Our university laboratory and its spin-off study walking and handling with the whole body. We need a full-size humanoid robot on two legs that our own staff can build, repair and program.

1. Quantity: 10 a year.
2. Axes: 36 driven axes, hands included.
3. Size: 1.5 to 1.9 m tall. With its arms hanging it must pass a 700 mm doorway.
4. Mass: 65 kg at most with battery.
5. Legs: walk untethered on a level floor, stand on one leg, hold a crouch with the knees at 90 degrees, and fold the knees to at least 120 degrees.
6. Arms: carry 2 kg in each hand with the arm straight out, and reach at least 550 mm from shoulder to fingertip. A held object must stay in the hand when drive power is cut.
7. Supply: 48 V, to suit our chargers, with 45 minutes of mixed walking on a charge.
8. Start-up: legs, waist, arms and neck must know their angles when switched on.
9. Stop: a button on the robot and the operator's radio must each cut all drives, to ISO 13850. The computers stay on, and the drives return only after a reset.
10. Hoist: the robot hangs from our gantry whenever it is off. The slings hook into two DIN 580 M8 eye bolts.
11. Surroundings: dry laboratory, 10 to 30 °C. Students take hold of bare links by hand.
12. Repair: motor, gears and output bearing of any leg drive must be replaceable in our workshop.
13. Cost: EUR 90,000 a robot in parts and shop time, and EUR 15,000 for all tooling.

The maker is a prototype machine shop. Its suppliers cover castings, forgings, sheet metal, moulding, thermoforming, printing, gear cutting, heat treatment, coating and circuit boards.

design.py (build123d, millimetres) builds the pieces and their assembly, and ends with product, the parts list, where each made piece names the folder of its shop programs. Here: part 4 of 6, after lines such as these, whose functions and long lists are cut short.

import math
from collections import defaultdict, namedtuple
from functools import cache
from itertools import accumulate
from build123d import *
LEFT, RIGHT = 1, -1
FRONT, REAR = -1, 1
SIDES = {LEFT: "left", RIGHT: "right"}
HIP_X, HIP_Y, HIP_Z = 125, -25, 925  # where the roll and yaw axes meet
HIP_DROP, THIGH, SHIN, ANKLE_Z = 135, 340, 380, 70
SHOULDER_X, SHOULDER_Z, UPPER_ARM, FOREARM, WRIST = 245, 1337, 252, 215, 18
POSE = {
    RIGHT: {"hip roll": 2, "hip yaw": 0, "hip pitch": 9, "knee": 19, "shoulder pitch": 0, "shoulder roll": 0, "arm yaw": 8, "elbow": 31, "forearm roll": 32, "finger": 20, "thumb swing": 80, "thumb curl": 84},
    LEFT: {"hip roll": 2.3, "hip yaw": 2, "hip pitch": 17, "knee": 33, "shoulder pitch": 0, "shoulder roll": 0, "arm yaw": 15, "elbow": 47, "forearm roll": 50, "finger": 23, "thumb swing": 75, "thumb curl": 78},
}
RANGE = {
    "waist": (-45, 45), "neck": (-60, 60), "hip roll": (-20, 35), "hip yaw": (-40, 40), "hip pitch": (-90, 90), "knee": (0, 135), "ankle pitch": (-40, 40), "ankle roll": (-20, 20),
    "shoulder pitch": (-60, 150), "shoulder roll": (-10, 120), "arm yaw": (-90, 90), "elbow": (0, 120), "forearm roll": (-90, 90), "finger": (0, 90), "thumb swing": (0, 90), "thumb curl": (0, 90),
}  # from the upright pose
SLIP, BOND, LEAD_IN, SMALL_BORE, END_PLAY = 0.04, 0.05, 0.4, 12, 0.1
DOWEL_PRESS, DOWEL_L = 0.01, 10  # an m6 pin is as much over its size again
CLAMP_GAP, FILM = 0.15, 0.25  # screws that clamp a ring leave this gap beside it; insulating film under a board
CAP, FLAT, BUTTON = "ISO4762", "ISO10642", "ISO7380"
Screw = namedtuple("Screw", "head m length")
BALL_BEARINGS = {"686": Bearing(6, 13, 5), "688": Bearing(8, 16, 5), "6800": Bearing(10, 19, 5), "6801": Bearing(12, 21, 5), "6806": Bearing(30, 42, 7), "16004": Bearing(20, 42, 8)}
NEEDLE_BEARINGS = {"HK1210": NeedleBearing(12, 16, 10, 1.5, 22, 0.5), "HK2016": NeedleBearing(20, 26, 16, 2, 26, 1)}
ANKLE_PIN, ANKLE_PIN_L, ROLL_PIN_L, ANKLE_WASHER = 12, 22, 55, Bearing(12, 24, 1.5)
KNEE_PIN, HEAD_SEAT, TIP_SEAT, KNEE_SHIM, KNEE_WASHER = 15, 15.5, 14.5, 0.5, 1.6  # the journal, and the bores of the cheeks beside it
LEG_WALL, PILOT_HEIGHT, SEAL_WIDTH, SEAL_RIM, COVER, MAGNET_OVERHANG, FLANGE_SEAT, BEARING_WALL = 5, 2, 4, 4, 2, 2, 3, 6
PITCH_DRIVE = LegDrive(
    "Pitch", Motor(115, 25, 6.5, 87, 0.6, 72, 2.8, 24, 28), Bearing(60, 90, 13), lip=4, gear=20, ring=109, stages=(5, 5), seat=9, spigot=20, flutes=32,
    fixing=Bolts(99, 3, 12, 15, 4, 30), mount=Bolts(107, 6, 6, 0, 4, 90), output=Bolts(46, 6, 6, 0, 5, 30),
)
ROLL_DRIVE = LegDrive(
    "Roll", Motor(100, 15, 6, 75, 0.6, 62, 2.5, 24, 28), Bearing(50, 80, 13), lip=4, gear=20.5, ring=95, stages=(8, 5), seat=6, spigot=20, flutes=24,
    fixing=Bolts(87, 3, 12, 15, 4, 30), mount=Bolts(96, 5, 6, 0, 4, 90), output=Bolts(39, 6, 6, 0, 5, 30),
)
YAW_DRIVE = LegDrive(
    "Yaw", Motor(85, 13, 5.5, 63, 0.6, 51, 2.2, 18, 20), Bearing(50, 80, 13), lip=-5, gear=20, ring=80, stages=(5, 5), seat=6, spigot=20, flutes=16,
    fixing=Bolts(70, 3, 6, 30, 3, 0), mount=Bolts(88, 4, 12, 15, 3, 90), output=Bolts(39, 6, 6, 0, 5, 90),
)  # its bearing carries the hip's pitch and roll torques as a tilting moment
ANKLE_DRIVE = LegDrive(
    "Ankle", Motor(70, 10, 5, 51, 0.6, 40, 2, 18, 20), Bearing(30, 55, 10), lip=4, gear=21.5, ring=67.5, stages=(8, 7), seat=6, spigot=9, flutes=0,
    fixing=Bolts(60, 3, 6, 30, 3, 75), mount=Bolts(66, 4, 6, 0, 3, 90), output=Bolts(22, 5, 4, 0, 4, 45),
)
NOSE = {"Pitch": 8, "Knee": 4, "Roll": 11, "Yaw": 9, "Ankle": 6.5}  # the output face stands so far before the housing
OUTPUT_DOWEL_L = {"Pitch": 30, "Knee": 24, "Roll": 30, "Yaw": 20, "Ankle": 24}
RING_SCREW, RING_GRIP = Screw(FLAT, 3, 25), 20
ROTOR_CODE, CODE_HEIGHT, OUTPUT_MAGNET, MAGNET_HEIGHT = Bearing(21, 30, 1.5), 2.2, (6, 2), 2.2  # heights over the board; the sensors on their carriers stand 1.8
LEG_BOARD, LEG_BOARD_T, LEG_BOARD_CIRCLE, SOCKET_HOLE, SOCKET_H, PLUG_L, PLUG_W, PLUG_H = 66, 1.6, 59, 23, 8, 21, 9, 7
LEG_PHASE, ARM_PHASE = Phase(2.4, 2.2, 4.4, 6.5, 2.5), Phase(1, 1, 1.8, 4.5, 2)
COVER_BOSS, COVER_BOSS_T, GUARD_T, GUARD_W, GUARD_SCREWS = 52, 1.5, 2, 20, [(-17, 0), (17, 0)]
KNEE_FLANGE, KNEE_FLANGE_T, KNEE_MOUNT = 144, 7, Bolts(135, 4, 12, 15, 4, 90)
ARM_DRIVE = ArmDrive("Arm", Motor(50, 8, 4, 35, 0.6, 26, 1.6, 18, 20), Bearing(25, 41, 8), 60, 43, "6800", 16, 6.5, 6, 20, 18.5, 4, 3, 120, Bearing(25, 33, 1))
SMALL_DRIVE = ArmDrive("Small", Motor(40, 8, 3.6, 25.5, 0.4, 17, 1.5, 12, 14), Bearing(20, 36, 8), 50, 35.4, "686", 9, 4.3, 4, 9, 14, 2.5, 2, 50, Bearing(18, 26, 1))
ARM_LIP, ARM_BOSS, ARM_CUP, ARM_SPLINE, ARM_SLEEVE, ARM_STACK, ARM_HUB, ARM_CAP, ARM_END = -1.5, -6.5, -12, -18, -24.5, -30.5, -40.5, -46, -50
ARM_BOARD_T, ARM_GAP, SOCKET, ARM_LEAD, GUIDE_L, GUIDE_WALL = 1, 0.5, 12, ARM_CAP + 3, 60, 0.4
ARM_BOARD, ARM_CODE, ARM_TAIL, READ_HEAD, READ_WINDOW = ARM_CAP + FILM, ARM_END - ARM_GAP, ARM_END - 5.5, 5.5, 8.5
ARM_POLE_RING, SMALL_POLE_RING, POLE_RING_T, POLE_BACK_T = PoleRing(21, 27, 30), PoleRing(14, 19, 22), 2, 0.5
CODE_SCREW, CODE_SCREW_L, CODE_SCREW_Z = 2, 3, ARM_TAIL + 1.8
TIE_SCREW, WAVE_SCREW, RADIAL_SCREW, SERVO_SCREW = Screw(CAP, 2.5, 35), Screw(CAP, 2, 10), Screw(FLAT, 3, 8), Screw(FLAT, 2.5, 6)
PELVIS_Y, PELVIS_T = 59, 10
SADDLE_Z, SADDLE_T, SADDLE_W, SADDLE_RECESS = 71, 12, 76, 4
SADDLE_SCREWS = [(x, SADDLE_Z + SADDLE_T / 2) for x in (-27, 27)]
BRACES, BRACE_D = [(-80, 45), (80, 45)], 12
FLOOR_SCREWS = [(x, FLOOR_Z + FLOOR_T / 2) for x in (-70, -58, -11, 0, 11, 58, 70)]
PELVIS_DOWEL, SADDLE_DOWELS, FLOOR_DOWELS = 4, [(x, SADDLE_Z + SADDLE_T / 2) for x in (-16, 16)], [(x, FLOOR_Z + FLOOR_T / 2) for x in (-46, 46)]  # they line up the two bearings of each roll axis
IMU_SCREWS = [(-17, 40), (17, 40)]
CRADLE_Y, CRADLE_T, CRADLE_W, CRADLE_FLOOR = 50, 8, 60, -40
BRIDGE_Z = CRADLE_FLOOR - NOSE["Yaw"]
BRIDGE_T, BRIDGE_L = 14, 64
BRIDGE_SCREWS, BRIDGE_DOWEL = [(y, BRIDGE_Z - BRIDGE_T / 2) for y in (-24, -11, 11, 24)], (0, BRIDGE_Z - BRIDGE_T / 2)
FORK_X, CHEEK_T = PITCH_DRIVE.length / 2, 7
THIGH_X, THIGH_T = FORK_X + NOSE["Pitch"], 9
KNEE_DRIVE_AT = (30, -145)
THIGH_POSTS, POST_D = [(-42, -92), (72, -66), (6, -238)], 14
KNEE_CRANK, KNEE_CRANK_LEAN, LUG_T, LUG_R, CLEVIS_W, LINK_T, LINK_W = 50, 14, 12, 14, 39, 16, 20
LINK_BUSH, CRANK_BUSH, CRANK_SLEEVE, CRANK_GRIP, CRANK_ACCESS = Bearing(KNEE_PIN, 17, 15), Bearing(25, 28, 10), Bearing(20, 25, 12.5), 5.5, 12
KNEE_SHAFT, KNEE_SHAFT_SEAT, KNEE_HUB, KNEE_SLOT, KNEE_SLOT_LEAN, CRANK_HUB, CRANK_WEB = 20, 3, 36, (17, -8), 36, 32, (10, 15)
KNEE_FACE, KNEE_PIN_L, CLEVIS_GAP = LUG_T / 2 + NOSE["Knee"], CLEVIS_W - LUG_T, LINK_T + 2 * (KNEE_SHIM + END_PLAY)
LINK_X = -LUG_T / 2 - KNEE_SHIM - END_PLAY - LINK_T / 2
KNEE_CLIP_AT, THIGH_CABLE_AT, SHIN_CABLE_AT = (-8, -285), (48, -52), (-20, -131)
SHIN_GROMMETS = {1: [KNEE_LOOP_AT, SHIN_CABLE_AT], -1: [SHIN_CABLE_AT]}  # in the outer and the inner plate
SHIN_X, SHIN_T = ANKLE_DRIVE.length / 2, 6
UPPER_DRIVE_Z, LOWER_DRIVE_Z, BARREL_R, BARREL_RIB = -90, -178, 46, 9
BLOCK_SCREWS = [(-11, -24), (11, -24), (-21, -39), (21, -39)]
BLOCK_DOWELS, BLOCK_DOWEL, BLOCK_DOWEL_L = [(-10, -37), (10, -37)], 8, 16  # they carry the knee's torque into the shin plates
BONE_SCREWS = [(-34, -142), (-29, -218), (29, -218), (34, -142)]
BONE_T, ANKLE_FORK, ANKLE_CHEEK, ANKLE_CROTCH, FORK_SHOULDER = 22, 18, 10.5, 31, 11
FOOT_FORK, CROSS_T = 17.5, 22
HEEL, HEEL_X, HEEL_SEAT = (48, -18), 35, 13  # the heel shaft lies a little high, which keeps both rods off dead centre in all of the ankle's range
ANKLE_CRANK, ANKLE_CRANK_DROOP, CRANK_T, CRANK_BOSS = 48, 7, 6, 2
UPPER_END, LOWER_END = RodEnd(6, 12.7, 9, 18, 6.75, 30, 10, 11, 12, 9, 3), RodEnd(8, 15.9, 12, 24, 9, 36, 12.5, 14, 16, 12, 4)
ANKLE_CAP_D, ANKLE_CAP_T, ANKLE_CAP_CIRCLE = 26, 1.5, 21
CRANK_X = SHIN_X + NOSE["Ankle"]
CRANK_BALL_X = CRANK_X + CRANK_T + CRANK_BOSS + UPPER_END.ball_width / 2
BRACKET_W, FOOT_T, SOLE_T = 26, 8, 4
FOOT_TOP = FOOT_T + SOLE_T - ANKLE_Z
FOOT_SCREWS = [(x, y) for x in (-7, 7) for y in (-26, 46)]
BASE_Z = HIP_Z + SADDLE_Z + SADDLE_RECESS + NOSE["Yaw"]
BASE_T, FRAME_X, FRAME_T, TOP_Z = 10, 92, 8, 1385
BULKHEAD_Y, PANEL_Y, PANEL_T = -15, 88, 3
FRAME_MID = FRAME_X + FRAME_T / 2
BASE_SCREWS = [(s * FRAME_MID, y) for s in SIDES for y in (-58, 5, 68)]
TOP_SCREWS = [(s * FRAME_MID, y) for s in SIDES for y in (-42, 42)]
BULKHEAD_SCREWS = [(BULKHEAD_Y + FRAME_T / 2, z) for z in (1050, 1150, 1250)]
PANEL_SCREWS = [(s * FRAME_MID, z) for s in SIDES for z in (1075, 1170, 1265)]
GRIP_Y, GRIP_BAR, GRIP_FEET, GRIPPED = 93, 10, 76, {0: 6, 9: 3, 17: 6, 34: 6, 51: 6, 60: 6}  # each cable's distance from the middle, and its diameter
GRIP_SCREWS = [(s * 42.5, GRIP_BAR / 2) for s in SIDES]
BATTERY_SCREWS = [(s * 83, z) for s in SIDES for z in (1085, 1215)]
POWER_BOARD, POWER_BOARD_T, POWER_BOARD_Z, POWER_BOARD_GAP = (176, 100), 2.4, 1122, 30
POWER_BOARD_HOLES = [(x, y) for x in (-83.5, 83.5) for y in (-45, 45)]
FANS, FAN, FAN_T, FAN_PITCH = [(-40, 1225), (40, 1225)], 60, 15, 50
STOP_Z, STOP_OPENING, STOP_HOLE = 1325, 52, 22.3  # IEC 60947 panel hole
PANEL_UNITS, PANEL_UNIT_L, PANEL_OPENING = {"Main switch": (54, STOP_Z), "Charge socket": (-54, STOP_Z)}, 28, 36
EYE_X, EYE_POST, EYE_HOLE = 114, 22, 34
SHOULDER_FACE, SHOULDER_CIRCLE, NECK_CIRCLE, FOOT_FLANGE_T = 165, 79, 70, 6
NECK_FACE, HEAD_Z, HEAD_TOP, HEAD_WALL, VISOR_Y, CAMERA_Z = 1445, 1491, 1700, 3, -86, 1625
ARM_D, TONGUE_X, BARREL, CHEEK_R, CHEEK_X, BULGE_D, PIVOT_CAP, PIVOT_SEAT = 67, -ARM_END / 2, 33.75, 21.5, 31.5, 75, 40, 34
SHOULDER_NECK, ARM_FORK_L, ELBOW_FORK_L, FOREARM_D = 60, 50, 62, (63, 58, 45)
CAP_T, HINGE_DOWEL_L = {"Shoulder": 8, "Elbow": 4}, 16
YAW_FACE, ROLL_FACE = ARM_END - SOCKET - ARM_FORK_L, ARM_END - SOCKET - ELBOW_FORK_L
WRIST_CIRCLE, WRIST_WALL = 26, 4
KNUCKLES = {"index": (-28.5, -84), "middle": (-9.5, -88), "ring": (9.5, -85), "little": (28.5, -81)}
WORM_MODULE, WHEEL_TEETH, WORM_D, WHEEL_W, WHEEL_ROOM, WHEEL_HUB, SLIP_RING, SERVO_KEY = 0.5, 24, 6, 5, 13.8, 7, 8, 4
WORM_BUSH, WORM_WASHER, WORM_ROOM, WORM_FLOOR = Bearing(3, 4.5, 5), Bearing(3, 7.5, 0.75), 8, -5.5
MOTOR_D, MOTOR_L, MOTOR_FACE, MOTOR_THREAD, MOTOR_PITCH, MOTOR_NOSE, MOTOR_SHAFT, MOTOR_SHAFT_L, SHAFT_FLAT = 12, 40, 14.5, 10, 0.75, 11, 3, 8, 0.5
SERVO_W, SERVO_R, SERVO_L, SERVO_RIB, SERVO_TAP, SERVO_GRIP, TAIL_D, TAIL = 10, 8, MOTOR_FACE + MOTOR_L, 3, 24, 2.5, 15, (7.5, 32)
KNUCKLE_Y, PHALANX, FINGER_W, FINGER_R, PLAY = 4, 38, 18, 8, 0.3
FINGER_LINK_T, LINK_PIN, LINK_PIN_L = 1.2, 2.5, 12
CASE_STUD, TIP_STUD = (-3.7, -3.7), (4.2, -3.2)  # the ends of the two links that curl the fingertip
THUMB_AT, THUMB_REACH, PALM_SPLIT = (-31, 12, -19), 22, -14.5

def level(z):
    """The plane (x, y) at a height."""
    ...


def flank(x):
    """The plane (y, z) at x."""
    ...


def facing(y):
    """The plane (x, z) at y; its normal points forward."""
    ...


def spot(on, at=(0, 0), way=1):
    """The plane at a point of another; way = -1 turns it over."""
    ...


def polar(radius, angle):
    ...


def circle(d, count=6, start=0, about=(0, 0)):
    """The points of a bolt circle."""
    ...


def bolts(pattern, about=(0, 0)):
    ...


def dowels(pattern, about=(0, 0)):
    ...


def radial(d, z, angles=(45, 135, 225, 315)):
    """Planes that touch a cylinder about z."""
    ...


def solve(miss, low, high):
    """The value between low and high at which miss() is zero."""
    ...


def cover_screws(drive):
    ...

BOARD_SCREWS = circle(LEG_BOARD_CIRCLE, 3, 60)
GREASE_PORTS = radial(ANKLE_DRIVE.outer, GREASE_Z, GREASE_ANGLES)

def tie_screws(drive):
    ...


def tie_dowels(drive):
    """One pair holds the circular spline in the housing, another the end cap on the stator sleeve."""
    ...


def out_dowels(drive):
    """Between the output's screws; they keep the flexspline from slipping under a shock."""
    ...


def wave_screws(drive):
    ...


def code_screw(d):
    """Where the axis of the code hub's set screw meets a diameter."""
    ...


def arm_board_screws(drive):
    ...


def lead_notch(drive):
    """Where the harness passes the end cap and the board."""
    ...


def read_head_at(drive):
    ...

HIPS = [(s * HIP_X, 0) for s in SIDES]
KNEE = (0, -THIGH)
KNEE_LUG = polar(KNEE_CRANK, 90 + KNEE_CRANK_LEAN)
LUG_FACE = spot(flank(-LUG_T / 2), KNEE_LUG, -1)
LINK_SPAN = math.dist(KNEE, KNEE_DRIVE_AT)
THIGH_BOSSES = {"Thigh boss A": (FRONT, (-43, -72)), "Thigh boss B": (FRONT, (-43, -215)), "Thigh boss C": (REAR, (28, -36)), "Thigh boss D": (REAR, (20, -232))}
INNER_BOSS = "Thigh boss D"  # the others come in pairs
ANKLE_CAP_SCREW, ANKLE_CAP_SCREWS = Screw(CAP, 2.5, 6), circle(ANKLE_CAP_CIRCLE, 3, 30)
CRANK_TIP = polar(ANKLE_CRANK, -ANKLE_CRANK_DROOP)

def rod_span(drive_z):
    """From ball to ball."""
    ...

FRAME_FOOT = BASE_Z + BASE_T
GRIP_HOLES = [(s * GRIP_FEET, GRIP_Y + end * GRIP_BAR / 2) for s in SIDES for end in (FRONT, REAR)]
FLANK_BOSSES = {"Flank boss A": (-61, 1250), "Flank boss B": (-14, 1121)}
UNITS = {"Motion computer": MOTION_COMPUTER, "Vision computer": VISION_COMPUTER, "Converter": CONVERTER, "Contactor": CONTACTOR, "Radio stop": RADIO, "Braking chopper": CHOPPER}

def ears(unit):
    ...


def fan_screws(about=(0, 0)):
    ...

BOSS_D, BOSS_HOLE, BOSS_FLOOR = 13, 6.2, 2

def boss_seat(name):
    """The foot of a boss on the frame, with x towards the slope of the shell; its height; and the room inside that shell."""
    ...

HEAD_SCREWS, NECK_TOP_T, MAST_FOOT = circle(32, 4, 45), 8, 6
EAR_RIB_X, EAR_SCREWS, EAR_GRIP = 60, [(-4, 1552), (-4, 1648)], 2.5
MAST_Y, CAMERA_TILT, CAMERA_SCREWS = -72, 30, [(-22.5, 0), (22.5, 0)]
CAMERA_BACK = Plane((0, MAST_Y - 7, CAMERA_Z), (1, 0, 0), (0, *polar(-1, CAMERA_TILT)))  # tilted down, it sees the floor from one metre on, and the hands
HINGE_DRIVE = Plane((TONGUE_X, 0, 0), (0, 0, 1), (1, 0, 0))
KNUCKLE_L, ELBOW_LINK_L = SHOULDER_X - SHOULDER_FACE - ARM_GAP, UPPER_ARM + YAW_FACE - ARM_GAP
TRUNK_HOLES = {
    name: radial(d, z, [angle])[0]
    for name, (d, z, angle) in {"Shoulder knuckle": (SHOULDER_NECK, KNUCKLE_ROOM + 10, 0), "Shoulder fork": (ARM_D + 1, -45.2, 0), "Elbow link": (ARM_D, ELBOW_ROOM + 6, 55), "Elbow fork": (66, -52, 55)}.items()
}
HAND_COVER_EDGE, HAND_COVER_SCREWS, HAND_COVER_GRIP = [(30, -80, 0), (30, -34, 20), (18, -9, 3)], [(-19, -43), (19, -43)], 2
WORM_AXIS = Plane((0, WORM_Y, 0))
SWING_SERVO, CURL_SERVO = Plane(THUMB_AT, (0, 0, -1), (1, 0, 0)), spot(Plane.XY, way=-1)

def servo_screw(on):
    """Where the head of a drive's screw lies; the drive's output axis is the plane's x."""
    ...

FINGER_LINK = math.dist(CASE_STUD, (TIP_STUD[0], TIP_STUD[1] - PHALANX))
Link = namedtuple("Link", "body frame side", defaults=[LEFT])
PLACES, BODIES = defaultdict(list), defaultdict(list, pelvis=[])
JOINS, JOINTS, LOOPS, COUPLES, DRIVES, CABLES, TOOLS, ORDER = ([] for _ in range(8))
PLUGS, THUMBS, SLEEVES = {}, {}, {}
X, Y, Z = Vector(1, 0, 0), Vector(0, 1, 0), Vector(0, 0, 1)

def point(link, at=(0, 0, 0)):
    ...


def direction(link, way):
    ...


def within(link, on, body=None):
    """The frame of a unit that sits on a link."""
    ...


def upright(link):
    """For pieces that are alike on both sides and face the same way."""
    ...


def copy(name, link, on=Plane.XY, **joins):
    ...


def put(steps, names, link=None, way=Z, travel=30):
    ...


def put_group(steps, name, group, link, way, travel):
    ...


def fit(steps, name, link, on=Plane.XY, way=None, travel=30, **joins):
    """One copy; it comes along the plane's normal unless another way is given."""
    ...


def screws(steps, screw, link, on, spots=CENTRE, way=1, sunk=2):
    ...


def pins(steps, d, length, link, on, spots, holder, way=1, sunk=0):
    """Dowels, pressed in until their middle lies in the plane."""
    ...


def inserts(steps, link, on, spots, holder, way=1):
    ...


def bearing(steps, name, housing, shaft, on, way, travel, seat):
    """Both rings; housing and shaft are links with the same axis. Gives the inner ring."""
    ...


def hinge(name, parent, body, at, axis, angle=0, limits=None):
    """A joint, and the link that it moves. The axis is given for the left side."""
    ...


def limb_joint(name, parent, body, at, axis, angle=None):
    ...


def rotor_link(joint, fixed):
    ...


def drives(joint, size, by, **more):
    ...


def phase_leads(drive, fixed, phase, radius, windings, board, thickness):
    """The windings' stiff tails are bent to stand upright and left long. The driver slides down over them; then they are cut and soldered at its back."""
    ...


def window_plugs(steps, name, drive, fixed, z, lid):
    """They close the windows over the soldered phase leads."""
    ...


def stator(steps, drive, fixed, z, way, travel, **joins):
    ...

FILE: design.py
def leg_drive(steps, drive, joint, fixed, out, kind=None, axis=None, travel=25, **more):
    """Builds a leg drive on the bench and sets it, nose first, into its seat. fixed and out are the frames of its housing and its output."""
    size, kind, bench, deep, rotor = drive.name, kind or drive.name, [], drive.length + 10, rotor_link(joint, fixed)
    housing = fit(bench, f"{kind} drive housing", fixed)
    if kind == "Knee":
        pins(bench, KNEE_MOUNT.dowel, DOWEL_L, fixed, level(KNEE_FACE - THIGH_X - THIGH_T), dowels(KNEE_MOUNT), housing, sunk=50)
    else:
        pins(bench, drive.mount.dowel, DOWEL_L, fixed, Plane.XY, dowels(drive.mount), housing)
    pins(bench, drive.fixing.dowel, DOWEL_L, fixed, level(drive.z_ring), dowels(drive.fixing), housing, -1, deep)
    spinner, lid, face = [], [], []
    flange = fit(face, f"{kind} drive flange", out)  # it takes the bearing first, and then backs the inner ring as the carrier is pressed in
    inner = bearing(face, f"{size} output bearing", fixed, out, level(drive.z_bearing), -Z, 20, housing)
    JOINS.append([flange, inner, "press"])
    pins(face, drive.output.dowel, OUTPUT_DOWEL_L[kind], out, level((NOSE[kind] + drive.z_carrier) / 2), dowels(drive.output), flange)
    put_group(bench, f"{joint} flange", face, fixed, Z if drive.open_nose else -Z, deep + 20)
    gears = [copy(f"{size} reducer ring", fixed), copy(f"{size} reducer carrier", out, press=inner), copy(f"{size} reducer sun", rotor)]
    put(bench, gears, fixed, -Z, deep)
    screws(bench, RING_SCREW, fixed, level(drive.z_ring - RING_GRIP), bolts(drive.fixing), -1)
    for wall in GREASE_PORTS * (drive is ANKLE_DRIVE):
        fit(bench, "Set screw M3x5", fixed, wall.offset(-0.8), travel=10)
    for z in (5, 0):
        JOINS.append([bearing(bench, "Bearing 6801", fixed, rotor, level(drive.z_nose + z), -Z, 35, gears[0]), gears[2], "press"])
    hub = fit(spinner, f"{size} rotor hub", rotor)
    magnets = fit(spinner, f"{size} motor rotor", rotor, level(drive.z_stack - drive.motor.stack), -Z, 40, glue=hub)
    fit(spinner, "Rotor code ring", rotor, level(drive.z_board + CODE_HEIGHT), -Z, 5, glue=hub)
    put_group(bench, f"{joint} rotor", spinner, fixed, -Z, deep)
    fit(bench, "Rotor nut", rotor, spot(level(drive.z_nut), way=-1))
    fit(bench, "Output encoder magnet", out, level(drive.z_board + MAGNET_HEIGHT), -Z, 20, glue=gears[1])
    stack = stator(bench, drive, fixed, drive.z_stack, -Z, deep)
    back = spot(level(drive.z_board - LEG_BOARD_T), way=-1)
    cap = fit(lid, f"{size} drive cover", fixed)
    fit(lid, "Leg insulator", fixed, level(drive.z_board - LEG_BOARD_T - FILM), travel=15)
    board = fit(lid, "Leg driver board", fixed, level(drive.z_board - LEG_BOARD_T), travel=15)
    screws(lid, Screw(CAP, 2.5, 6), fixed, level(drive.z_board), BOARD_SCREWS)
    socket = fit(lid, "Drive socket", fixed, back, travel=15, solder=board)
    put_group(bench, f"{joint} driver", lid, fixed, -Z, 20)
    screws(bench, Screw(CAP, 2.5, 8), fixed, level(-drive.length), cover_screws(drive), -1)
    window_plugs(bench, "Leg window plug", drive, fixed, -drive.length, cap)
    if not drive.open_nose:
        fit(bench, f"{size} drive seal", fixed, level(PILOT_HEIGHT - SEAL_WIDTH), travel=20, press=housing)
    put_group(steps, f"{joint} drive", bench, fixed, -Z, travel)
    fit(steps, "Drive plug", fixed, back.offset(SOCKET_H), press=socket)  # plugged in once its cable is laid; its latch isn't drawn
    if kind != "Pitch":
        cover = spot(level(-drive.length - COVER_BOSS_T), way=-1)
        fit(steps, "Plug guard", fixed, cover, travel=15)
        screws(steps, Screw(CAP, 2.5, 6), fixed, cover.offset(GUARD_T), GUARD_SCREWS)
    COUPLES.append({"follows": f"{joint} rotor", "drive": joint, "ratio": drive.ratio, "between": [gears[2], gears[1]], "unit": True})
    drives(axis or joint, size, [stack, magnets], **more)
    PLUGS[joint] = fixed, back.offset(SOCKET_H + PLUG_H / 2).origin
    phase_leads(drive, fixed, LEG_PHASE, drive.motor.inner / 2 + 3, drive.z_hub - 1.8, drive.z_board, LEG_BOARD_T)


def mount_screws(steps, drive, link, on, length, about=(0, 0), way=1):
    screws(steps, Screw(FLAT, drive.mount.m, length), link, on, bolts(drive.mount, about), way)


def output_screws(steps, drive, link, on, length, about=(0, 0), way=1):
    screws(steps, Screw(FLAT, drive.output.m, length), link, on, bolts(drive.output, about), way)


def arm_motor(drive, joint, fixed, rotor):
    """Builds driver, motor and wave generator into one unit on the bench. Gives its steps, its stator, its rotor and its wave generator."""
    size, unit, spinner, sleeve = drive.name, [], [], []
    hub = fit(spinner, f"{size} rotor hub", rotor)
    magnets = fit(spinner, f"{size} motor rotor", rotor, level(ARM_STACK - drive.motor.stack), -Z, 20, glue=hub)
    fit(spinner, f"Rotor encoder magnet {30 if drive is ARM_DRIVE else 22}", rotor, level(ARM_HUB - POLE_RING_T), -Z, 5, glue=hub)
    shell = fit(sleeve, f"{size} stator sleeve", fixed)
    stack = stator(sleeve, drive, fixed, ARM_STACK, -Z, 25, glue=shell)
    pins(sleeve, drive.dowel, DOWEL_L, fixed, level(ARM_CAP + DOWEL_L / 2 - 3), tie_dowels(drive), shell, -1)
    cap = fit(unit, f"{size} end cap", fixed)
    fit(unit, f"{size} insulator", fixed, level(ARM_CAP), travel=25)
    board = fit(unit, f"{size} driver board", fixed, level(ARM_BOARD), travel=25)
    screws(unit, Screw(CAP, 2, 4), fixed, level(ARM_BOARD + ARM_BOARD_T), arm_board_screws(drive))
    fit(unit, "Output read head", fixed, spot(level(ARM_BOARD), read_head_at(drive)), -Z, 10, solder=board)
    for z in (0, BALL_BEARINGS[drive.rotor_bearing].width):
        name, on = f"Bearing {drive.rotor_bearing}", level(ARM_HUB + z)
        put(unit, [copy(f"{name} inner ring", fixed, on, press=cap), copy(f"{name} outer ring", rotor, on, glue=hub)], fixed, Z, 20)
    put_group(unit, f"{joint} rotor", spinner, fixed, Z, 20)
    put_group(unit, f"{joint} stator", sleeve, fixed, Z, 35)
    window_plugs(unit, "Arm window plug", drive, fixed, ARM_END, cap)
    wave = fit(unit, f"{size} wave generator", rotor, travel=10)
    screws(unit, WAVE_SCREW, rotor, level(ARM_SPLINE), wave_screws(drive))
    return unit, stack, magnets, wave


def arm_drive(steps, drive, joint, fixed, out, housing, inline=True):
    """Builds an arm drive into its housing, from the rear, and gives its output flange. Without code hub and tie screws, the motor comes out again as it went in."""
    size, rotor, deep = drive.name, rotor_link(joint, fixed), 75
    inner = bearing(steps, f"{size} output bearing", fixed, out, level(ARM_LIP - drive.bearing.width), -Z, deep, housing)
    fit(steps, f"{size} bearing ring", fixed, way=-Z, travel=deep)
    pins(steps, drive.dowel, DOWEL_L, fixed, level(ARM_SPLINE), tie_dowels(drive), housing, -1, deep)
    if inline:  # the output goes in while an anvil still reaches the inner ring, and then backs that as the flexspline is pressed in
        head = []
        flange = fit(head, f"{size} coupling", out, press=inner)
        pins(head, drive.dowel, DOWEL_L, out, level(ARM_BOSS + CLAMP_GAP), out_dowels(drive), flange, -1)
        fit(head, f"{size} cable sleeve", out, level(ARM_TAIL), -Z, 15, glue=flange)  # keeps the cable off the rotor
        put_group(steps, f"{joint} coupling", head, out, Z, deep)
    else:
        flange = fit(steps, "Hinge flange", out, travel=15, press=inner)
    gears = [copy(f"{size} circular spline", fixed), copy(f"{size} flexspline", out, press=inner)]
    put(steps, gears, fixed, -Z, deep)
    unit, stack, magnets, wave = arm_motor(drive, joint, fixed, rotor)
    put_group(steps, f"{joint} motor", unit, fixed, -Z, deep)
    screws(steps, TIE_SCREW, fixed, level(ARM_END + TIE_SCREW.m), tie_screws(drive), -1)
    if inline:
        tail, keyed_out = [], fixed._replace(body=out.body)  # the code hub goes on with its screw at the key hole
        screws(steps, Screw(CAP, drive.out_m, 16), out, level(ARM_GAP + 3), circle(drive.out_circle))
        fit(tail, f"{size} code ring", out, spot(level(ARM_CODE), way=-1), Z, 5, glue=fit(tail, f"{size} code hub", keyed_out))
        put_group(steps, f"{joint} code ring", tail, fixed, -Z, 25)
        fit(steps, "Set screw M2x3", keyed_out, code_screw(drive.tube + 2 * CODE_SCREW_L), travel=CODE_SCREW_L + 1)
    COUPLES.append({"follows": f"{joint} rotor", "drive": joint, "ratio": -drive.ratio, "between": [wave, gears[1]], "unit": True})
    drives(joint, size, [stack, magnets])
    PLUGS[joint] = fixed, Vector(lead_notch(drive)[0][0], 0, ARM_BOARD + ARM_BOARD_T)
    phase_leads(drive, fixed, ARM_PHASE, (drive.motor.inner + drive.motor.outer) / 4, ARM_STACK - drive.motor.stack - drive.motor.overhang - 0.5, ARM_BOARD + ARM_BOARD_T, ARM_BOARD_T)
    return flange


def radial_screws(steps, link, d, z, thick=False):
    for wall in radial(d, z):
        screws(steps, RADIAL_SCREW._replace(length=12) if thick else RADIAL_SCREW, link, wall)


def bosses(steps, link, names, shell):
    """Bonds the bosses into a shell, and gives the planes of their screws."""
    seats = []
    for name in names:
        seat, height, _ = boss_seat(name)
        for side in [-link.side] if name == INNER_BOSS else SIDES:
            half = link._replace(side=side)
            fit(steps, name, half, seat, -seat.z_dir, 20, glue=shell)
            seats.append((half, seat, height))
    return seats


def shell_screws(steps, seats):
    for link, seat, height in seats:
        screws(steps, Screw(CAP, 3, 8), link, seat.offset(BOSS_FLOOR), sunk=height + BOSS_D)


def build_pelvis():
    """Gives each side's cradle and hip fork, and the torso."""
    cradles, seat = {}, Plane((HIP_X, PELVIS_Y + PELVIS_T, 0), X, -Y)
    fit(ORDER, "Pelvis rear plate", PELVIS)
    for side, word in SIDES.items():
        pelvis = PELVIS._replace(side=side)
        cradle = cradles[side] = limb_joint("hip roll", pelvis, "cradle", (HIP_X, 0, 0), -Y)
        leg_drive(ORDER, ROLL_DRIVE, f"{word} hip roll", within(pelvis, seat), within(cradle, facing(PELVIS_Y + PELVIS_T)))
        mount_screws(ORDER, ROLL_DRIVE, pelvis, facing(PELVIS_Y), 18, (HIP_X, 0))
        fit(ORDER, "Yaw cradle", upright(cradle), way=-Y)
        output_screws(ORDER, ROLL_DRIVE, cradle, facing(CRADLE_Y), 35)
        fork = limb_joint("hip yaw", cradle, "hip fork", (0, 0, 0), Z)
        under = spot(level(CRADLE_FLOOR), way=-1)
        leg_drive(ORDER, YAW_DRIVE, f"{word} hip yaw", within(cradle, under), within(fork, under), travel=100)
        mount_screws(ORDER, YAW_DRIVE, cradle, level(CRADLE_FLOOR - CRADLE_T), 16, way=-1)
        cradles[side] = cradle, fork
    torso = hinge("waist", PELVIS, "torso", (0, 0, SADDLE_Z), Z, 0, RANGE["waist"])
    saddle = fit(ORDER, "Saddle", PELVIS, way=-Y)
    pins(ORDER, PELVIS_DOWEL, DOWEL_L, PELVIS, facing(PELVIS_Y), SADDLE_DOWELS, saddle, -1, PELVIS_T)
    screws(ORDER, Screw(CAP, 5, 20), PELVIS, facing(PELVIS_Y + PELVIS_T), SADDLE_SCREWS, -1)
    leg_drive(ORDER, YAW_DRIVE, "waist", within(PELVIS, level(SADDLE_Z + SADDLE_RECESS)), within(torso, level(SADDLE_RECESS)))
    mount_screws(ORDER, YAW_DRIVE, PELVIS, level(SADDLE_Z + SADDLE_T), 16)
    floor = fit(ORDER, "Pelvis floor", PELVIS, way=-Z)
    pins(ORDER, PELVIS_DOWEL, DOWEL_L, PELVIS, facing(PELVIS_Y), FLOOR_DOWELS, floor, -1, PELVIS_T)
    screws(ORDER, Screw(CAP, 4, 16), PELVIS, facing(PELVIS_Y + PELVIS_T), FLOOR_SCREWS[1:-1], -1)
    for at in BRACES:
        fit(ORDER, "Pelvis brace", PELVIS, spot(facing(PELVIS_Y), at))
    screws(ORDER, Screw(CAP, 5, 20), PELVIS, facing(PELVIS_Y + PELVIS_T), BRACES, -1)
    for k, (cradle, _) in enumerate(cradles.values(), 1):
        bearing(ORDER, "Bearing 16004", cradle, PELVIS, facing(BALL_BEARINGS["16004"].width - CRADLE_Y - CRADLE_T), -Y, 20, f"Yaw cradle-{k}")
    for spots, holder in ((SADDLE_DOWELS, saddle), (FLOOR_DOWELS, floor)):
        pins(ORDER, PELVIS_DOWEL, DOWEL_L, PELVIS, facing(-PELVIS_Y), spots, holder)
    front, face = [], facing(-PELVIS_Y - PELVIS_T)
    plate = fit(front, "Pelvis front plate", PELVIS)
    for hip in HIPS:
        fit(front, "Hip cap", PELVIS, spot(face, hip), press=plate)
    put_group(ORDER, "pelvis front", front, PELVIS, -Y, 30)
    screws(ORDER, Screw(CAP, 5, 20), PELVIS, face, SADDLE_SCREWS + BRACES)
    screws(ORDER, Screw(CAP, 4, 16), PELVIS, face, FLOOR_SCREWS)
    fit(ORDER, "Inertial unit", PELVIS, way=Y)
    screws(ORDER, Screw(CAP, 3, 8), PELVIS, facing(PELVIS_Y + PELVIS_T + 3), IMU_SCREWS, -1)
    return cradles, Link(torso.body, STANCE)


def ankle_rod(name, crank, foot, end, drive_z):
    """A rod with its two ends, between a crank and one end of the heel shaft."""
    top, low = Plane((ANKLE_CRANK, 0, CRANK_BALL_X - CRANK_X)), spot(flank(end * HEEL_X), HEEL, end)
    a, b, word, bench = point(crank, top.origin), point(foot, low.origin), SIDES[foot.side], []
    along, across = (a - b).normalized(), direction(crank, Z)
    link = Link(f"{word} {name.lower()}", Plane((a + b) / 2, across - along * across.dot(along), along).location)
    fit(bench, name, link, level(LOWER_END.reach - LOWER_END.engaged - rod_span(drive_z) / 2))
    for way, size, joint, holder, seat in ((1, UPPER_END, "Rod end", crank, top), (-1, LOWER_END, "Studded rod end", foot, low)):
        eye = spot(level(way * rod_span(drive_z) / 2), way=way)
        fit(bench, f"Jam nut M{size.m}", link, eye.offset(-size.reach - size.nut))
        put(bench, [copy(joint, link, eye), copy(f"{joint} ball", holder, seat)], link, Z * way)
    put_group(ORDER, link.body, bench, foot, X * end, 20)
    screws(ORDER, Screw(BUTTON, 6, 16), crank, top.offset(UPPER_END.ball_width / 2))
    JOINTS.append({"name": link.body, "type": "ball", "on": crank.body, "moves": link.body, "at": a, "axis": along})
    LOOPS.append({"between": [link.body, foot.body], "type": "ball", "at": b, "axis": direction(foot, X)})


def ankle_crank(name, shin, foot, end, drive_z):
    """The crank's link, at the angle that the foot's pose asks; its frame lies on the drive's output."""
    seat = Plane((end * CRANK_X, 0, 0), (0, *CRANK_TIP), X * end)
    ball = lambda angle: (shin.frame * Location((0, 0, drive_z), X, angle) * Pos(shin.side * end * CRANK_BALL_X, *CRANK_TIP)).position
    angle = solve(lambda a: (ball(a) - point(foot, (end * HEEL_X, *HEEL))).length - rod_span(drive_z), -60, 60)
    return within(hinge(name, shin, name, (0, 0, drive_z), X, angle), seat)


def ankle_bearings(steps, link, cross, cheeks, holder):
    """A needle cup in each cheek of a fork. The washer on the cheek's inner face takes the thrust, and closes the cup on that side."""
    for cheek in cheeks:
        bearing(steps, "Needle bearing HK1210", link, cross, cheek.offset((ANKLE_CHEEK - NEEDLE_BEARINGS["HK1210"].width) / 2), cheek.z_dir, 20, holder)
        fit(steps, "Ankle thrust washer", link, spot(cheek, way=-1), travel=10, glue=holder)


def ankle_caps(steps, link, cheeks):
    for cheek in cheeks:
        fit(steps, "Ankle cap", link, cheek.offset(ANKLE_CHEEK), travel=5)
        screws(steps, ANKLE_CAP_SCREW, link, cheek.offset(ANKLE_CHEEK + ANKLE_CAP_T), ANKLE_CAP_SCREWS)


def build_shin(thigh):
    """Builds a shin with its ankle and foot on the bench. Gives its steps, its knee block and its links."""
    word, pose, bench = SIDES[thigh.side], POSE[thigh.side], []
    shin = limb_joint("knee", thigh, "shin", (0, *KNEE), X)
    cross = limb_joint("ankle pitch", shin, "ankle cross", (0, 0, -SHIN), -X, pose["knee"] - pose["hip pitch"])
    foot = limb_joint("ankle roll", cross, "foot", (0, 0, 0), Y, pose["hip roll"])
    bone, cranks = fit(bench, "Shin bone", upright(shin)), {}
    for end, which, z, axis, other in ((-1, "Inner", LOWER_DRIVE_Z, "roll", "pitch"), (1, "Outer", UPPER_DRIVE_Z, "pitch", "roll")):
        name, half, face = f"{word} {which.lower()} crank", [], flank(end * (SHIN_X + SHIN_T))
        crank = cranks[end] = ankle_crank(name, shin, foot, end, z)
        side_plate = fit(half, f"{which} shin plate", shin)
        for at in SHIN_GROMMETS[end]:
            fit(half, "Shin grommet", shin, spot(face, at, end), press=side_plate)
        leg_drive(half, ANKLE_DRIVE, name, within(shin, spot(flank(end * SHIN_X), (0, z), end)), within(crank, level(-NOSE["Ankle"])), axis=f"{word} ankle {axis}", **{"with": f"{word} ankle {other}"})
        mount_screws(half, ANKLE_DRIVE, shin, face, 12, (0, z), end)
        fit(half, "Ankle crank", crank)
        output_screws(half, ANKLE_DRIVE, crank, level(CRANK_T), 30)
        put_group(bench, f"{word} {which.lower()} shin plate", half, shin, X * end, 80)
        screws(bench, Screw(FLAT, 5, 16), shin, face, BONE_SCREWS, end)
    block = fit(bench, f"Knee block {word}", upright(shin), way=Z, travel=45)
    for end in SIDES:
        pins(bench, BLOCK_DOWEL, BLOCK_DOWEL_L, shin, flank(end * (SHIN_X + SHIN_T - BLOCK_DOWEL_L / 2)), BLOCK_DOWELS, block, end, 2)
        screws(bench, Screw(FLAT, 5, 16), shin, flank(end * (SHIN_X + SHIN_T)), BLOCK_SCREWS, end)
        bearing(bench, "Needle bearing HK2016", shin, thigh, spot(flank(end * (SHIN_X - 0.5)), way=-end), X * end, 30, block)
    hoof = []
    bracket = fit(hoof, "Foot bracket", upright(foot))
    fit(hoof, "Heel shaft", upright(foot), spot(Plane.YZ, HEEL), travel=70, press=bracket)
    plate = fit(hoof, "Foot plate", upright(foot), way=-Z)
    screws(hoof, Screw(FLAT, 5, 18), foot, level(FOOT_TOP - FOOT_T), FOOT_SCREWS, -1)
    fit(hoof, "Sole", upright(foot), level(-ANKLE_Z), -Z, glue=plate)
    posts = [spot(facing(-end * FOOT_FORK), way=end) for end in SIDES]
    cheeks = [spot(flank(end * ANKLE_FORK), (0, -SHIN), end) for end in SIDES]
    ankle_bearings(hoof, upright(foot), cross, posts, bracket)
    spider = fit(hoof, "Ankle cross", cross)
    fit(hoof, "Ankle roll pin", cross, facing(-ROLL_PIN_L / 2), travel=ROLL_PIN_L + 5, press=spider)
    ankle_caps(hoof, upright(foot), posts)
    ankle_bearings(bench, upright(shin), cross, cheeks, bone)
    put_group(bench, f"{word} foot", hoof, shin, -Z, 40)
    for end in SIDES:
        fit(bench, "Ankle pin", cross, spot(flank(end * (ANKLE_FORK + ANKLE_CHEEK - 2 * END_PLAY)), way=end), travel=45, press=spider)
    ankle_caps(bench, upright(shin), cheeks)
    return bench, block, shin, foot, cranks


def clevis_pin(steps, holder, clevis):
    """A shim slides in on each side of the knee link, and the pin is pressed through."""
    for x in (0, CLEVIS_GAP - KNEE_SHIM):
        fit(steps, "Knee shim", holder, LUG_FACE.offset(x), (0, *KNEE_LUG))
    fit(steps, "Knee pin", holder, LUG_FACE, X, 45, press=clevis)
    fit(steps, "Knee washer", holder, LUG_FACE.offset(KNEE_PIN_L))
    screws(steps, Screw(BUTTON, 6, 10), holder, LUG_FACE.offset(KNEE_PIN_L + KNEE_WASHER))


def build_leg(cradle, fork):
    side, word = fork.side, SIDES[fork.side]
    thigh = limb_joint("hip pitch", fork, "thigh", (0, 0, -HIP_DROP), -X)
    outer, inner, hip = flank(THIGH_X + THIGH_T), flank(-THIGH_X - THIGH_T), (0, -HIP_DROP)
    yoke = []
    pins(yoke, 4, DOWEL_L, fork, flank(-FORK_X), [BRIDGE_DOWEL], fit(yoke, "Hip fork", fork), -1)
    put_group(ORDER, fork.body, yoke, fork, -Z, 30)
    output_screws(ORDER, YAW_DRIVE, fork, level(BRIDGE_Z - BRIDGE_T), 35, way=-1)
    leg_drive(ORDER, PITCH_DRIVE, f"{word} hip pitch", within(fork, spot(flank(FORK_X), hip)), within(thigh, flank(FORK_X)))
    mount_screws(ORDER, PITCH_DRIVE, fork, flank(FORK_X + CHEEK_T), 16, hip)
    fit(ORDER, "Inner hip cheek", fork, way=-X)
    screws(ORDER, Screw(FLAT, 5, 16), fork, flank(-FORK_X - CHEEK_T), BRIDGE_SCREWS, -1)
    fit(ORDER, "Thigh grommet", thigh, spot(outer, THIGH_CABLE_AT), press=fit(ORDER, f"Outer thigh plate {word}", upright(thigh), way=X * side))
    output_screws(ORDER, PITCH_DRIVE, thigh, outer, 35)

    bench, block, shin, foot, cranks = build_shin(thigh)
    bend = POSE[side]["knee"]
    swung = hinge(f"{word} knee crank", thigh, f"{word} knee crank", (0, *KNEE_DRIVE_AT), X, bend)
    crank = within(swung, Plane((LUG_T / 2, 0, 0), (0, *KNEE_LUG), -X))
    leg_drive(ORDER, PITCH_DRIVE, f"{word} knee crank", within(thigh, spot(flank(KNEE_FACE), KNEE_DRIVE_AT, -1)), within(crank, level(-NOSE["Knee"])), "Knee", f"{word} knee", 70)
    screws(ORDER, Screw(CAP, 4, 12), thigh, outer.offset(KNEE_FLANGE_T), bolts(KNEE_MOUNT, KNEE_DRIVE_AT))
    link = hinge(f"{word} knee link", swung, f"{word} knee link", (LINK_X, *KNEE_LUG), X, -bend)
    along = Vector(0, *KNEE_DRIVE_AT) - Vector(0, *KNEE)
    bar, rig, lever = within(upright(link), spot(Plane((-LINK_T / 2, 0, 0), along, X), (-LINK_SPAN, 0))), [], []
    made = fit(rig, "Knee link", bar)
    for eye in (0, LINK_SPAN):
        fit(rig, "Link bush", bar, Plane((eye, 0, (LINK_T - LINK_BUSH.width) / 2)), press=made)
    put_group(bench, link.body, rig, thigh, along, 40)
    clevis_pin(bench, shin, block)
    clevis = fit(lever, "Knee crank", crank)
    fit(lever, "Crank sleeve", crank, level(LUG_T / 2 + THIGH_X + THIGH_T - CRANK_SLEEVE.width), press=clevis)
    put_group(bench, swung.body, lever, crank, -X, 40)
    clevis_pin(bench, swung, clevis)
    fit(bench, "Knee shaft", thigh, spot(flank(-THIGH_X - KNEE_SHAFT_SEAT), KNEE), travel=100)
    for end in SIDES:
        fit(bench, "Knee spacer", thigh, spot(flank(end * (SHIN_X + 0.1)), KNEE, end))
    ORDER.extend([{"group": f"{word} shin", "steps": bench}, {"put": [f"@{word} shin"], "path": [direction(thigh, -X) * 10, direction(thigh, -Y) * 160]}])
    screws(ORDER, Screw(FLAT, 8, 20), thigh, outer, [KNEE])
    screws(ORDER, Screw(CAP, 6, 30), crank, level(CRANK_GRIP), bolts(PITCH_DRIVE.output), sunk=THIGH_X + 2 * THIGH_T)
    LOOPS.append({"between": [link.body, shin.body], "at": point(shin, (LINK_X, *KNEE_LUG)), "axis": direction(shin, X)})
    for at in THIGH_POSTS:
        fit(ORDER, "Thigh post", thigh, spot(flank(THIGH_X), at, -1), travel=10)
    screws(ORDER, Screw(FLAT, 6, 20), thigh, outer, THIGH_POSTS)
    side_plate = []
    plate = fit(side_plate, f"Inner thigh plate {word}", upright(thigh))
    bearing(side_plate, "Bearing 6806", thigh, fork, spot(flank(-THIGH_X), way=-1), X, 15, plate)
    fit(side_plate, "Crank bush", thigh, spot(inner, KNEE_DRIVE_AT), press=plate)
    put_group(ORDER, f"{word} inner thigh plate", side_plate, thigh, -X, 20)
    screws(ORDER, Screw(FLAT, 6, 20), thigh, inner, THIGH_POSTS, -1)
    screws(ORDER, Screw(FLAT, 8, 20), thigh, inner, [KNEE], -1)
    ankle_rod("Long ankle rod", cranks[1], foot, 1, UPPER_DRIVE_Z)
    ankle_rod("Short ankle rod", cranks[-1], foot, -1, LOWER_DRIVE_Z)
    clip = Plane((THIGH_X + THIGH_T, *KNEE_CLIP_AT), Y * side, X)
    fit(ORDER, "Knee cable clip", thigh, clip)
    screws(ORDER, Screw(CAP, 4, 25), thigh, clip.offset(18))
    for half, name in ((FRONT, "Thigh front shell"), (REAR, f"Thigh rear shell {word}")):
        cover = []
        shell = fit(cover, name, upright(thigh))
        seats = bosses(cover, thigh, [boss for boss, (end, _) in THIGH_BOSSES.items() if end == half], shell)
        if half == FRONT:
            fit(cover, "Knee bezel", upright(thigh), way=-Y, glue=shell)
        put_group(ORDER, f"{word} thigh {'front' if half == FRONT else 'rear'}", cover, thigh, Y * half, 110)
        shell_screws(ORDER, seats)
    return cradle, fork, thigh, shin


def footed_drive(steps, drive, joint, name, torso, on, moved, length, screw_circle):
    fixed, bench = within(torso, on), []
    arm_drive(bench, drive, joint, fixed, moved, fit(bench, name, fixed))
    put_group(steps, f"{joint} drive", bench, fixed, Z, 20)
    screws(steps, Screw(CAP, 4, 14), fixed, level(FOOT_FLANGE_T - length), circle(screw_circle))

def build_torso(torso):
    frame, panel = [], []
    fit(frame, "Torso base", torso)
    for side in SIDES:
        fit(frame, "Torso side", torso, Plane((side * FRAME_MID, 0, 0)))
    screws(frame, Screw(FLAT, 4, 20), torso, level(BASE_Z), BASE_SCREWS, -1)
    put_group(ORDER, "torso frame", frame, torso, Z, 20)
    output_screws(ORDER, YAW_DRIVE, torso, level(FRAME_FOOT), 30, (0, HIP_Y))
    fit(ORDER, "Bulkhead", torso, way=Y, travel=110)
    for side in SIDES:
        screws(ORDER, Screw(CAP, 4, 16), torso, flank(side * (FRAME_X + FRAME_T)), BULKHEAD_SCREWS, side)
    for name, unit in UNITS.items():
        fit(ORDER, name, torso, way=Y, travel=110)
        screws(ORDER, Screw(CAP, 4, 10), torso, facing(BULKHEAD_Y + FRAME_T + 3), ears(unit), -1)
    fit(ORDER, "Battery", torso, way=-Y, travel=110)
    screws(ORDER, Screw(CAP, 4, 10), torso, facing(BULKHEAD_Y - 3), BATTERY_SCREWS)
    grip, bars = within(torso, Plane((0, GRIP_Y, FRAME_FOOT))), []
    for end in (FRONT, REAR):
        fit(bars, "Cord grip", grip, Plane((0, 0, 0), X * end), Y)
    screws(bars, Screw(CAP, 4, 25), grip, facing(GRIP_BAR), GRIP_SCREWS, -1)
    put(bars, [copy("Nut M4", grip, spot(facing(-GRIP_BAR), at)) for at in GRIP_SCREWS], grip, -Y)
    put_group(ORDER, "cord grip", bars, torso, Y, 50)
    screws(ORDER, Screw(CAP, 4, 16), torso, level(FRAME_FOOT + GRIP_BAR), GRIP_HOLES)
    outside, board = facing(PANEL_Y + PANEL_T), spot(facing(PANEL_Y), (0, POWER_BOARD_Z))
    fit(panel, "Rear panel", torso, outside)
    put(panel, [copy("Board standoff", torso, spot(board, at)) for at in POWER_BOARD_HOLES], torso, -Y)
    screws(panel, Screw(CAP, 3, 8), torso, board.offset(-PANEL_T), POWER_BOARD_HOLES, -1)
    fit(panel, "Power board", torso, Plane(board.offset(POWER_BOARD_GAP + POWER_BOARD_T).origin, -X, Y), -Y)
    screws(panel, Screw(CAP, 3, 8), torso, board.offset(POWER_BOARD_GAP + POWER_BOARD_T), POWER_BOARD_HOLES)
    for fan in FANS:
        fit(panel, "Fan", torso, spot(outside, fan, -1))
        screws(panel, Screw(CAP, 3, 18), torso, outside.offset(-FAN_T), fan_screws(fan), -1)
    for name, at in {"Stop button": (0, STOP_Z), **PANEL_UNITS}.items():
        fit(panel, name, torso, spot(outside, at, -1), travel=55)
        fit(panel, "Panel nut", torso, spot(facing(PANEL_Y), at), travel=55)
    put_group(ORDER, "rear panel", panel, torso, Y, 60)
    screws(ORDER, Screw(CAP, 4, 10), torso, outside, PANEL_SCREWS, -1)
    lid = []
    fit(lid, "Torso top", torso)
    for side in SIDES:
        foot = Plane((side * EYE_X, 0, TOP_Z + FRAME_T))
        fit(lid, "Eye post", torso, foot)
        screws(lid, Screw(FLAT, 8, 16), torso, foot.offset(-FRAME_T), way=-1)
    put_group(ORDER, "torso top", lid, torso, Z, 20)
    screws(ORDER, Screw(FLAT, 4, 16), torso, level(TOP_Z + FRAME_T), TOP_SCREWS)


def close_torso(torso):
    front, back = [], []
    belly = fit(front, "Belly shell", torso)
    seats = bosses(front, torso, ["Belly boss A", "Belly boss B", *FLANK_BOSSES], belly)
    chest = fit(front, "Chest shell", torso, way=-Y, travel=170, glue=belly)
    seats += bosses(front, torso, ["Chest boss"], chest)
    fit(front, "Belly panel", torso, way=-Y, glue=fit(front, "Belly plinth", torso, way=-Y, glue=belly))
    fit(front, "Front collar", torso, glue=chest)
    for side, word in SIDES.items():
        fit(front, f"Front armhole rim {word}", torso, way=X * side, glue=chest)
    put_group(ORDER, "torso front", front, torso, -Y, 130)
    shell_screws(ORDER, seats)
    cover = fit(back, "Back cover", torso)
    seats = bosses(back, torso, ["Back boss A", "Back boss B"], cover)
    fit(back, "Rear collar", torso, glue=cover)
    for side, word in SIDES.items():
        fit(back, f"Rear armhole rim {word}", torso, way=X * side, glue=cover)
    put_group(ORDER, "torso back", back, torso, Y, 140)
    shell_screws(ORDER, seats)
    for side in SIDES:
        fit(ORDER, "Lifting eye", torso, Plane((side * EYE_X, 0, TOP_Z + FRAME_T + EYE_POST)))


def build_neck(torso):
    head = hinge("neck", torso, "head", (0, 0, NECK_FACE), Z, 0, RANGE["neck"])
    footed_drive(ORDER, SMALL_DRIVE, "neck", "Neck housing", torso, level(NECK_FACE), head, NECK_FACE - TOP_Z - FRAME_T, NECK_CIRCLE)
    head = torso._replace(body=head.body)
    put_group(ORDER, "head", build_head(head), head, Z, 20)
    radial_screws(ORDER, head, SMALL_DRIVE.outer, NECK_FACE + ARM_GAP + SOCKET / 2 + 1)
    return head


def build_head(head):
    bench, mast = [], []
    shell = fit(bench, "Head shell", head)
    inserts(mast, head, level(HEAD_Z + HEAD_WALL), HEAD_SCREWS, fit(mast, "Camera mast", head), -1)
    fit(mast, "Depth camera", head, way=-Y)
    screws(mast, Screw(CAP, 3, 8), head, CAMERA_BACK.offset(-5), CAMERA_SCREWS, -1)
    put_group(bench, "camera", mast, head, -Y, 110)
    fit(bench, "Neck post", head, way=-Z)
    screws(bench, Screw(CAP, 3, 16), head, level(HEAD_Z - NECK_TOP_T), HEAD_SCREWS, -1, 40)
    for side, word in SIDES.items():
        inserts(bench, head, flank(side * EAR_RIB_X), EAR_SCREWS, shell, side)
        fit(bench, f"Ear cover {word}", head, way=X * side)
        screws(bench, Screw(CAP, 3, 8), head, flank(side * (EAR_RIB_X + EAR_GRIP)), EAR_SCREWS, side, 18)
    fit(bench, "Visor", head, way=-Y, glue=shell)
    return bench


def servo(steps, joint, case, output):
    """Builds a worm drive of the hand. case and output are frames with the axis along x."""
    fixed, wheel, unit = within(case, WORM_AXIS), [], []
    rotor = fixed._replace(body=hinge(f"{joint} rotor", fixed, f"{joint} rotor", (0, 0, MOTOR_NOSE), Z).body)
    shell = fit(steps, "Finger gear case", case)
    fit(steps, "Worm bush", fixed, level(WORM_FLOOR), travel=45, press=shell)
    gear = fit(wheel, "Finger worm wheel", output, flank(-WHEEL_W / 2))
    clutch = fit(wheel, "Tolerance ring", output, flank(-WHEEL_W / 2), travel=10, press=gear)
    put_group(steps, f"{joint} wheel", wheel, case, Y, 20)
    fit(steps, "Wheel hub", output, Plane.YZ, travel=15, press=clutch)
    motor = [copy("Finger motor", fixed), copy("Finger motor shaft", rotor)]
    put(unit, motor)
    fit(unit, "Worm washer", fixed, level(MOTOR_NOSE - WORM_WASHER.width), -Z, 25)
    worm = fit(unit, "Finger worm", rotor, way=-Z, travel=25)
    put_group(steps, f"{joint} motor", unit, fixed, Z, 45)
    fit(steps, "Gear guard", case, way=Y, travel=15, glue=shell)
    COUPLES.append({"follows": f"{joint} rotor", "drive": joint, "ratio": WHEEL_TEETH, "between": [worm, gear], "unit": True})
    drives(joint, "Finger", motor)


def build_finger(steps, name, hand):
    word, curl, bench, end = f"{SIDES[hand.side]} {name}", POSE[hand.side]["finger"], [], []
    across, along = KNUCKLES[name]
    case = within(upright(hand), Plane((hand.side * across, KNUCKLE_Y, along)))
    phalanx = hinge(word, case, f"{word} finger", (0, 0, 0), X, curl, RANGE["finger"])
    face = SERVO_W / 2 + END_PLAY
    stud = lambda angle, x=0: (phalanx.frame * Location((0, 0, -PHALANX), X, angle) * Pos(x, *TIP_STUD)).position
    bend = solve(lambda angle: (stud(angle) - point(case, (0, *CASE_STUD))).length - FINGER_LINK, -10, 90)
    tip = hinge(f"{word} tip", phalanx, f"{word} tip", (0, 0, -PHALANX), X, bend)
    servo(bench, word, case, phalanx)
    fit(end, "Link pin", tip, spot(flank(-LINK_PIN_L / 2), TIP_STUD), press=fit(end, "Fingertip", tip))
    for way, which in ((1, "link"), (-1, "second link")):
        link, root, eye = hinge(f"{word} {which}", case, f"{word} {which}", (way * face, *CASE_STUD), X), point(case, (way * face, *CASE_STUD)), stud(bend, way * face)
        LOOPS.append({"between": [link.body, tip.body], "at": eye, "axis": direction(case, X)})
        fit(bench, "Finger link", Link(link.body, Plane(root, eye - root, direction(case, X)).location), level(min(way, 0) * FINGER_LINK_T), Z * way, 10)
        if way > 0:
            put_group(bench, tip.body, end, case, -X, 20)
    bone = fit(bench, "Phalanx", phalanx, way=-Y)
    fit(bench, "Finger key", phalanx, way=-X, press=bone)
    fit(bench, "Finger pin", phalanx, spot(flank(-FINGER_W / 2), (0, -PHALANX)), -X, press=bone)
    put_group(steps, phalanx.body, bench, hand, -Z, SERVO_L)
    screws(steps, SERVO_SCREW, case, servo_screw(Plane.XY), sunk=8)


def build_hand(hand):
    word, bench, digit = SIDES[hand.side], [], []
    palm = fit(bench, f"Palm {word}", upright(hand))
    inserts(bench, hand, Plane.XY, circle(WRIST_CIRCLE, 4, 45), palm)
    inserts(bench, hand, facing(PALM_SPLIT), HAND_COVER_SCREWS, palm)
    for name in KNUCKLES:
        build_finger(bench, name, hand)
    base = within(limb_joint("thumb swing", hand, "thumb base", THUMB_AT, -Z), Plane((0, 0, 0), Y * hand.side, Z))
    thumb = hinge(f"{word} thumb curl", base, f"{word} thumb", (0, THUMB_REACH, 0), -X, POSE[hand.side]["thumb curl"], RANGE["thumb curl"])
    thumb, swing_axis = within(thumb, Plane((0, 0, 0), X, -Y)), within(base, Plane((0, 0, 0), Z, Y))
    curl_axis, sleeve = within(base, Plane((0, THUMB_REACH, 0))), []
    servo(digit, f"{word} thumb swing", within(hand, SWING_SERVO if hand.side == LEFT else Plane(THUMB_AT, Z, X)), swing_axis)
    fork = fit(digit, "Thumb base", base, way=Y)
    fit(digit, "Finger key", swing_axis, way=-X, press=fork)
    servo(sleeve, f"{word} thumb curl", within(thumb, CURL_SERVO), curl_axis)
    fit(sleeve, "Thumb", thumb, way=-Z, travel=SERVO_L)
    screws(sleeve, SERVO_SCREW, thumb, servo_screw(CURL_SERVO))
    put_group(digit, f"{word} thumb", sleeve, base, Y, 25)
    fit(digit, "Finger key", curl_axis, way=-X, press=fork)
    put_group(bench, f"{word} thumb base", digit, hand, -X, SERVO_L + 10)
    screws(bench, SERVO_SCREW, hand, servo_screw(SWING_SERVO), sunk=4)
    fit(bench, "Hand controller", upright(hand), way=-Y, glue=palm)  # on foam tape
    fit(bench, "Hand cover", upright(hand), way=-Y)
    screws(bench, Screw(CAP, 3, 8), hand, facing(PALM_SPLIT - HAND_COVER_GRIP), HAND_COVER_SCREWS, sunk=6)
    THUMBS[hand.side] = base, thumb
    TOOLS.append({"on": palm, "at": point(hand, (0, 25, -65)), "payload_kg": 2})
    return bench


def hinge_joint(kind, joint, link, moved, housing, steps):
    """Builds the drive into a tongue and sets the next link's fork over it."""
    fixed, out = within(link, HINGE_DRIVE), within(moved, HINGE_DRIVE)
    flange = arm_drive(steps, ARM_DRIVE, joint, fixed, out, housing, inline=False)
    bearing(steps, "Bearing 688", fixed, out, level(ARM_END), -Z, 15, f"Arm end cap-{len(PLACES['Arm end cap'])}")
    yoke = fit(steps, f"{kind} fork", moved, way=-Z, travel=70)
    pins(steps, ARM_DRIVE.dowel, HINGE_DOWEL_L, out, level((ARM_BOSS + ARM_GAP) / 2), out_dowels(ARM_DRIVE), flange, sunk=3)
    fit(steps, f"{kind} drive cap", out, level(CHEEK_X - TONGUE_X))
    screws(steps, Screw(FLAT, ARM_DRIVE.out_m, 25 if kind == "Shoulder" else 22), out, level(CHEEK_X - TONGUE_X + CAP_T[kind]), circle(ARM_DRIVE.out_circle))
    pivot = []
    cap = fit(pivot, f"{kind} pivot cap", moved, spot(flank(-CHEEK_X), way=-1), press=yoke)
    fit(pivot, "Arm code ring", out, spot(level(ARM_CODE), way=-1), Z, 10, glue=cap)
    put_group(steps, f"{joint} pivot", pivot, out, -Z, 30)
    walls = [(holder, TRUNK_HOLES[piece.split("-")[0]], piece) for holder, piece in ((link, housing), (moved, yoke))]
    for holder, wall, piece in walls:
        fit(steps, "Arm grommet", holder, wall, press=piece)
    SLEEVES[joint] = [within(holder, wall) for holder, wall, _ in walls]


def limb_drive(steps, drive, joint, name, link, face, moved, d):
    fixed, bench = within(link, spot(level(face), way=-1)), []
    arm_drive(bench, drive, joint, fixed, within(moved, spot(Plane.XY, way=-1)), fit(bench, name, fixed))
    put_group(steps, f"{joint} drive", bench, link, -Z, 25)
    radial_screws(steps, fixed, d, ARM_END - SOCKET / 2, thick=drive is SMALL_DRIVE)


def build_shoulder(torso):
    knuckle = limb_joint("shoulder pitch", torso, "shoulder", (SHOULDER_FACE, 0, SHOULDER_Z), -X)
    footed_drive(ORDER, ARM_DRIVE, f"{SIDES[torso.side]} shoulder pitch", "Shoulder housing", torso, spot(flank(SHOULDER_FACE), (0, SHOULDER_Z)), within(knuckle, Plane.YZ), SHOULDER_FACE - FRAME_X - FRAME_T, SHOULDER_CIRCLE)
    return knuckle


def build_arm(knuckle):
    word, reach, socket = SIDES[knuckle.side], (SHOULDER_X - SHOULDER_FACE, 0, 0), SOCKET / 2 + 1
    upper = limb_joint("shoulder roll", knuckle, "upper arm", reach, -Y)
    lower = limb_joint("arm yaw", upper, "elbow link", (0, 0, YAW_FACE), Z, POSE[knuckle.side]["arm yaw"])
    elbow_at = (0, 0, -UPPER_ARM - YAW_FACE)
    yoke = limb_joint("elbow", lower, "elbow fork", elbow_at, -X)
    forearm = limb_joint("forearm roll", yoke, "hand", (0, 0, ROLL_FACE), Z)
    top, middle, end = [], [], []
    barrel = within(knuckle, Plane(reach, Y, -X))
    hinge_joint("Shoulder", f"{word} shoulder roll", barrel, within(upper, Plane((0, 0, 0), Y, Z)), fit(top, "Shoulder knuckle", barrel), top)
    limb_drive(top, ARM_DRIVE, f"{word} arm yaw", "Upper arm housing", upper, YAW_FACE, lower, ARM_D)
    put_group(ORDER, f"{word} upper arm", top, knuckle, X, 30)
    radial_screws(ORDER, barrel, SHOULDER_NECK, KNUCKLE_L - socket)
    barrel = within(upright(lower), Plane(elbow_at))
    hinge_joint("Elbow", f"{word} elbow", barrel, upright(yoke), fit(middle, "Elbow link", barrel), middle)
    limb_drive(middle, SMALL_DRIVE, f"{word} forearm roll", "Forearm housing", yoke, ROLL_FACE, forearm, FOREARM_D[0])
    put_group(ORDER, f"{word} elbow", middle, lower, -Z, 20)
    radial_screws(ORDER, barrel, ARM_D, ELBOW_LINK_L - socket, thick=True)
    tube = forearm._replace(frame=forearm.frame * Pos(0, 0, -ROLL_FACE))
    hand = tube._replace(frame=tube.frame * Pos(0, 0, -FOREARM - WRIST))
    end = build_hand(hand)
    fit(end, "Wrist", hand)
    fit(end, "Forearm", tube)
    screws(end, Screw(CAP, 3, 30), tube, level(WRIST_WALL - FOREARM), circle(WRIST_CIRCLE, 4, 45))
    put_group(ORDER, f"{word} hand", end, tube, -Z, 20)
    radial_screws(ORDER, tube, FOREARM_D[1], ROLL_FACE - ARM_GAP - socket, thick=True)
    return knuckle, upper, lower, yoke, hand


def standing_height():
    """The hips' height when the right foot is flat on the floor."""
    pose = POSE[RIGHT]
    leg = HIP_DROP + polar(THIGH, pose["hip pitch"])[0] + polar(SHIN, pose["knee"] - pose["hip pitch"])[0]
    return ANKLE_Z + polar(leg, pose["hip roll"])[0]


STANCE = Pos(0, 0, standing_height() - HIP_Z)
PELVIS = Link("pelvis", STANCE * Pos(0, HIP_Y, HIP_Z))
HIP_LINKS, TORSO = build_pelvis()
LEGS = {side: build_leg(*HIP_LINKS[side]) for side in SIDES}
build_torso(TORSO)
